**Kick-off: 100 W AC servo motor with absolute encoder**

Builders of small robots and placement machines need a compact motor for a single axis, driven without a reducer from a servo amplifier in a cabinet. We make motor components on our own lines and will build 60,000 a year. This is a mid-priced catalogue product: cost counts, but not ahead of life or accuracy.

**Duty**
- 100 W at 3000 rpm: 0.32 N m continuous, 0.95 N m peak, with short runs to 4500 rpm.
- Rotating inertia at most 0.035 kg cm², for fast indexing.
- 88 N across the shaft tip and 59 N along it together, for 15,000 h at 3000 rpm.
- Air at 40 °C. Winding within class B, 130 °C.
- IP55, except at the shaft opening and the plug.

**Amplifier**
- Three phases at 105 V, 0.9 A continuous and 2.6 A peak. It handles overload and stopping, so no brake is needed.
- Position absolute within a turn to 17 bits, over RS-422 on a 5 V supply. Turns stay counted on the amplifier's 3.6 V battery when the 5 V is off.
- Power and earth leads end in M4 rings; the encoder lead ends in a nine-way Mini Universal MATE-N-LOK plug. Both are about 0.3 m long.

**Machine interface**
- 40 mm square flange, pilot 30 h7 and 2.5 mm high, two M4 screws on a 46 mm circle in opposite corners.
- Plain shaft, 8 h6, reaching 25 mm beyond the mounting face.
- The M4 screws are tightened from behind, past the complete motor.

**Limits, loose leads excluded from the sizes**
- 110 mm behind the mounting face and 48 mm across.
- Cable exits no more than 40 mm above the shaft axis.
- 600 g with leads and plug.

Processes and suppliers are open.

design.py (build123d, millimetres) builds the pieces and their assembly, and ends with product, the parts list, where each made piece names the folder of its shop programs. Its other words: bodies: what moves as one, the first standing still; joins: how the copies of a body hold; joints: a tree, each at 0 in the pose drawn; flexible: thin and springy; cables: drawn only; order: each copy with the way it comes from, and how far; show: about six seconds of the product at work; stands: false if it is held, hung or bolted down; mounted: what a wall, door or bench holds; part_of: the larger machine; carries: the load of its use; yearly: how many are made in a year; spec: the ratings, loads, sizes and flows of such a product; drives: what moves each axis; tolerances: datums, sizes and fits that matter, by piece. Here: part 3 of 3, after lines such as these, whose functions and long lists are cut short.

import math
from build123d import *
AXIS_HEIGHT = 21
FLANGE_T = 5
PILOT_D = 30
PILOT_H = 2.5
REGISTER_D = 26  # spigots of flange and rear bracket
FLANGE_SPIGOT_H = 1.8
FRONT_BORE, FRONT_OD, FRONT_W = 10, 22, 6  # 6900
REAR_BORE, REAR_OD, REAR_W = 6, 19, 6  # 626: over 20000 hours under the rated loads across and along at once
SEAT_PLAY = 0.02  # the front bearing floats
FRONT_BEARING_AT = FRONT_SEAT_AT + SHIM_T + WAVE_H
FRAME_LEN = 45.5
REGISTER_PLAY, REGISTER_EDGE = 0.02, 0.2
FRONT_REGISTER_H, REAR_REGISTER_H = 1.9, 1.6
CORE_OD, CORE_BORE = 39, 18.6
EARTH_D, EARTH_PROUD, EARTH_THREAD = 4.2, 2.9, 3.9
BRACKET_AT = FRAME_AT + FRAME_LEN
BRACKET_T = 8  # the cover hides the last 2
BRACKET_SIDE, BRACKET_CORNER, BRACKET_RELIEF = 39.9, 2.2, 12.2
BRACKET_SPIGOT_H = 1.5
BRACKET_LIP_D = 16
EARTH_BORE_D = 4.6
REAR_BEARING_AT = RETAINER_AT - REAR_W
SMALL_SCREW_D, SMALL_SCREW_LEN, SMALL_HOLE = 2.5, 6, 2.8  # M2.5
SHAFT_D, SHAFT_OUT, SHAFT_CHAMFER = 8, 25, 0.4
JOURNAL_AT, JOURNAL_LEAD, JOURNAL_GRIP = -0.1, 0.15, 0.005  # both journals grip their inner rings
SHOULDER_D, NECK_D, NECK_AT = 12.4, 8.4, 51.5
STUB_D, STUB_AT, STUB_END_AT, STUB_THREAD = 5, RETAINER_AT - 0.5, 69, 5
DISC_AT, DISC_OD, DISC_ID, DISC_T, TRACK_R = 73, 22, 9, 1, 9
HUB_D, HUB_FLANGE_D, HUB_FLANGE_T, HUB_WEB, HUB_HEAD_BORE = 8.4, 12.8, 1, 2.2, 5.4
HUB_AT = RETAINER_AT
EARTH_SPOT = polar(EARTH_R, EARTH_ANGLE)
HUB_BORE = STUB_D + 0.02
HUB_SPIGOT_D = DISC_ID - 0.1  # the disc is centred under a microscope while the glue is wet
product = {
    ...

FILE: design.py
    "tolerances": {
        "Front flange": {"general": "ISO 2768-mK", "datums": [[PILOT_D / 2 + 2, 0, 0], [PILOT_D / 2, 0, -PILOT_H / 2]], "features": [
            {"at": [PILOT_D / 2, 0, -PILOT_H / 2], "size": "h7"},
            {"at": [(FRONT_OD + SEAT_PLAY) / 2, 0, FLANGE_T / 2], "size": "JS7", "position": 0.03, "ra": 0.8},
            {"at": [REGISTER_D / 2, 0, FLANGE_T + FLANGE_SPIGOT_H / 2], "size": "h7", "position": 0.03}]},
        "Rear bracket": {"general": "ISO 2768-mK", "datums": [[0, BRACKET_SIDE / 2 - 1, 0], [REGISTER_D / 2, 0, -BRACKET_SPIGOT_H / 2]], "features": [
            {"at": [(BRACKET_LIP_D + REAR_OD) / 4, 0, REAR_BEARING_AT - BRACKET_AT], "place": 0.02},
            {"at": [EARTH_SPOT[0] + (SMALL_HOLE + EARTH_BORE_D) / 4, EARTH_SPOT[1], EARTH_PROUD], "place": 0.03},  # it meets the earth post as the face meets the frame
            {"at": [REGISTER_D / 2, 0, -BRACKET_SPIGOT_H / 2], "size": "h7"},
            {"at": [REAR_OD / 2, 0, BRACKET_T - 1], "size": "H7", "position": 0.03, "ra": 0.8}]},
        # its bore is the mandrel's, and so in line with the core's
        "Stator frame": {"general": "ISO 2768-mK", "datums": [[0, -REGISTER_D / 2 - 3, FRAME_LEN], [CORE_BORE / 2 + 0.02, 0, FRONT_REGISTER_H + 0.7]], "features": [
            {"at": [0, -REGISTER_D / 2 - 3, 0], "place": 0.03},
            {"at": [(REGISTER_D + REGISTER_PLAY) / 2, 0, FRONT_REGISTER_H / 2], "size": "JS7", "position": 0.04},
            {"at": [(REGISTER_D + REGISTER_PLAY) / 2, 0, FRAME_LEN - REAR_REGISTER_H / 2], "size": "JS7", "position": 0.04}]},
        "Disc hub": {"general": "ISO 2768-mK", "datums": [[HUB_D / 2 - 0.5, 0, 0], [HUB_BORE / 2, 0, HUB_D / 2]], "features": [
            {"at": [HUB_BORE / 2, 0, HUB_D / 2], "size": "JS7"},
            {"at": [(HUB_SPIGOT_D + HUB_FLANGE_D) / 4, 0, DISC_AT - HUB_AT], "place": 0.02}]},
        "Rotor shaft": {"general": "ISO 2768-mK", "datums": [[NECK_D / 2 - 0.5, 0, REAR_BEARING_AT], [(FRONT_BORE + JOURNAL_GRIP) / 2, 0, FRONT_BEARING_AT + 1]], "features": [
            {"at": [SHAFT_D / 2, 0, -SHAFT_OUT / 2], "size": "h6", "position": 0.02, "ra": 0.8},
            {"at": [(FRONT_BORE + JOURNAL_GRIP) / 2, 0, FRONT_BEARING_AT + 1], "size": "js5", "ra": 0.4},
            {"at": [(FRONT_BORE + SHOULDER_D) / 4, 0, FRONT_BEARING_AT + FRONT_W], "place": 0.1},
            {"at": [(REAR_BORE + JOURNAL_GRIP) / 2, 0, REAR_BEARING_AT + REAR_W / 2], "size": "js5", "position": 0.01, "ra": 0.4},
            {"at": [STUB_D / 2, 0, STUB_END_AT - 2], "size": "h6", "position": 0.01}]},
    },
    "carries": [{"on": ["Rotor shaft-1"], "newtons": 88}],
    "stands": False,
    "mounted": ["Front flange-1"],
    "part_of": "robot or placement machine with a servo amplifier",
    # 105 V is what the amplifier's bridge gives, not the mains; IP55 leaves out the shaft's gap and the plug
    "spec": {"grams": 530, "volts": 105, "watts": 100, "ip": 55, "rpm": 3000, "ambient": 40,
             "mates": [["Front flange-1", "PCD 46"]],
             "loads": [{"on": "Rotor shaft-1", "newtons": 88, "way": [0, 0, -1], "at": [-SHAFT_OUT, 0, AXIS_HEIGHT]},
                       {"on": "Rotor shaft-1", "newtons": 59, "way": [1, 0, 0], "at": [-SHAFT_OUT, 0, AXIS_HEIGHT]},
                       {"joint": "shaft", "newton_metres": 0.95}]},
}
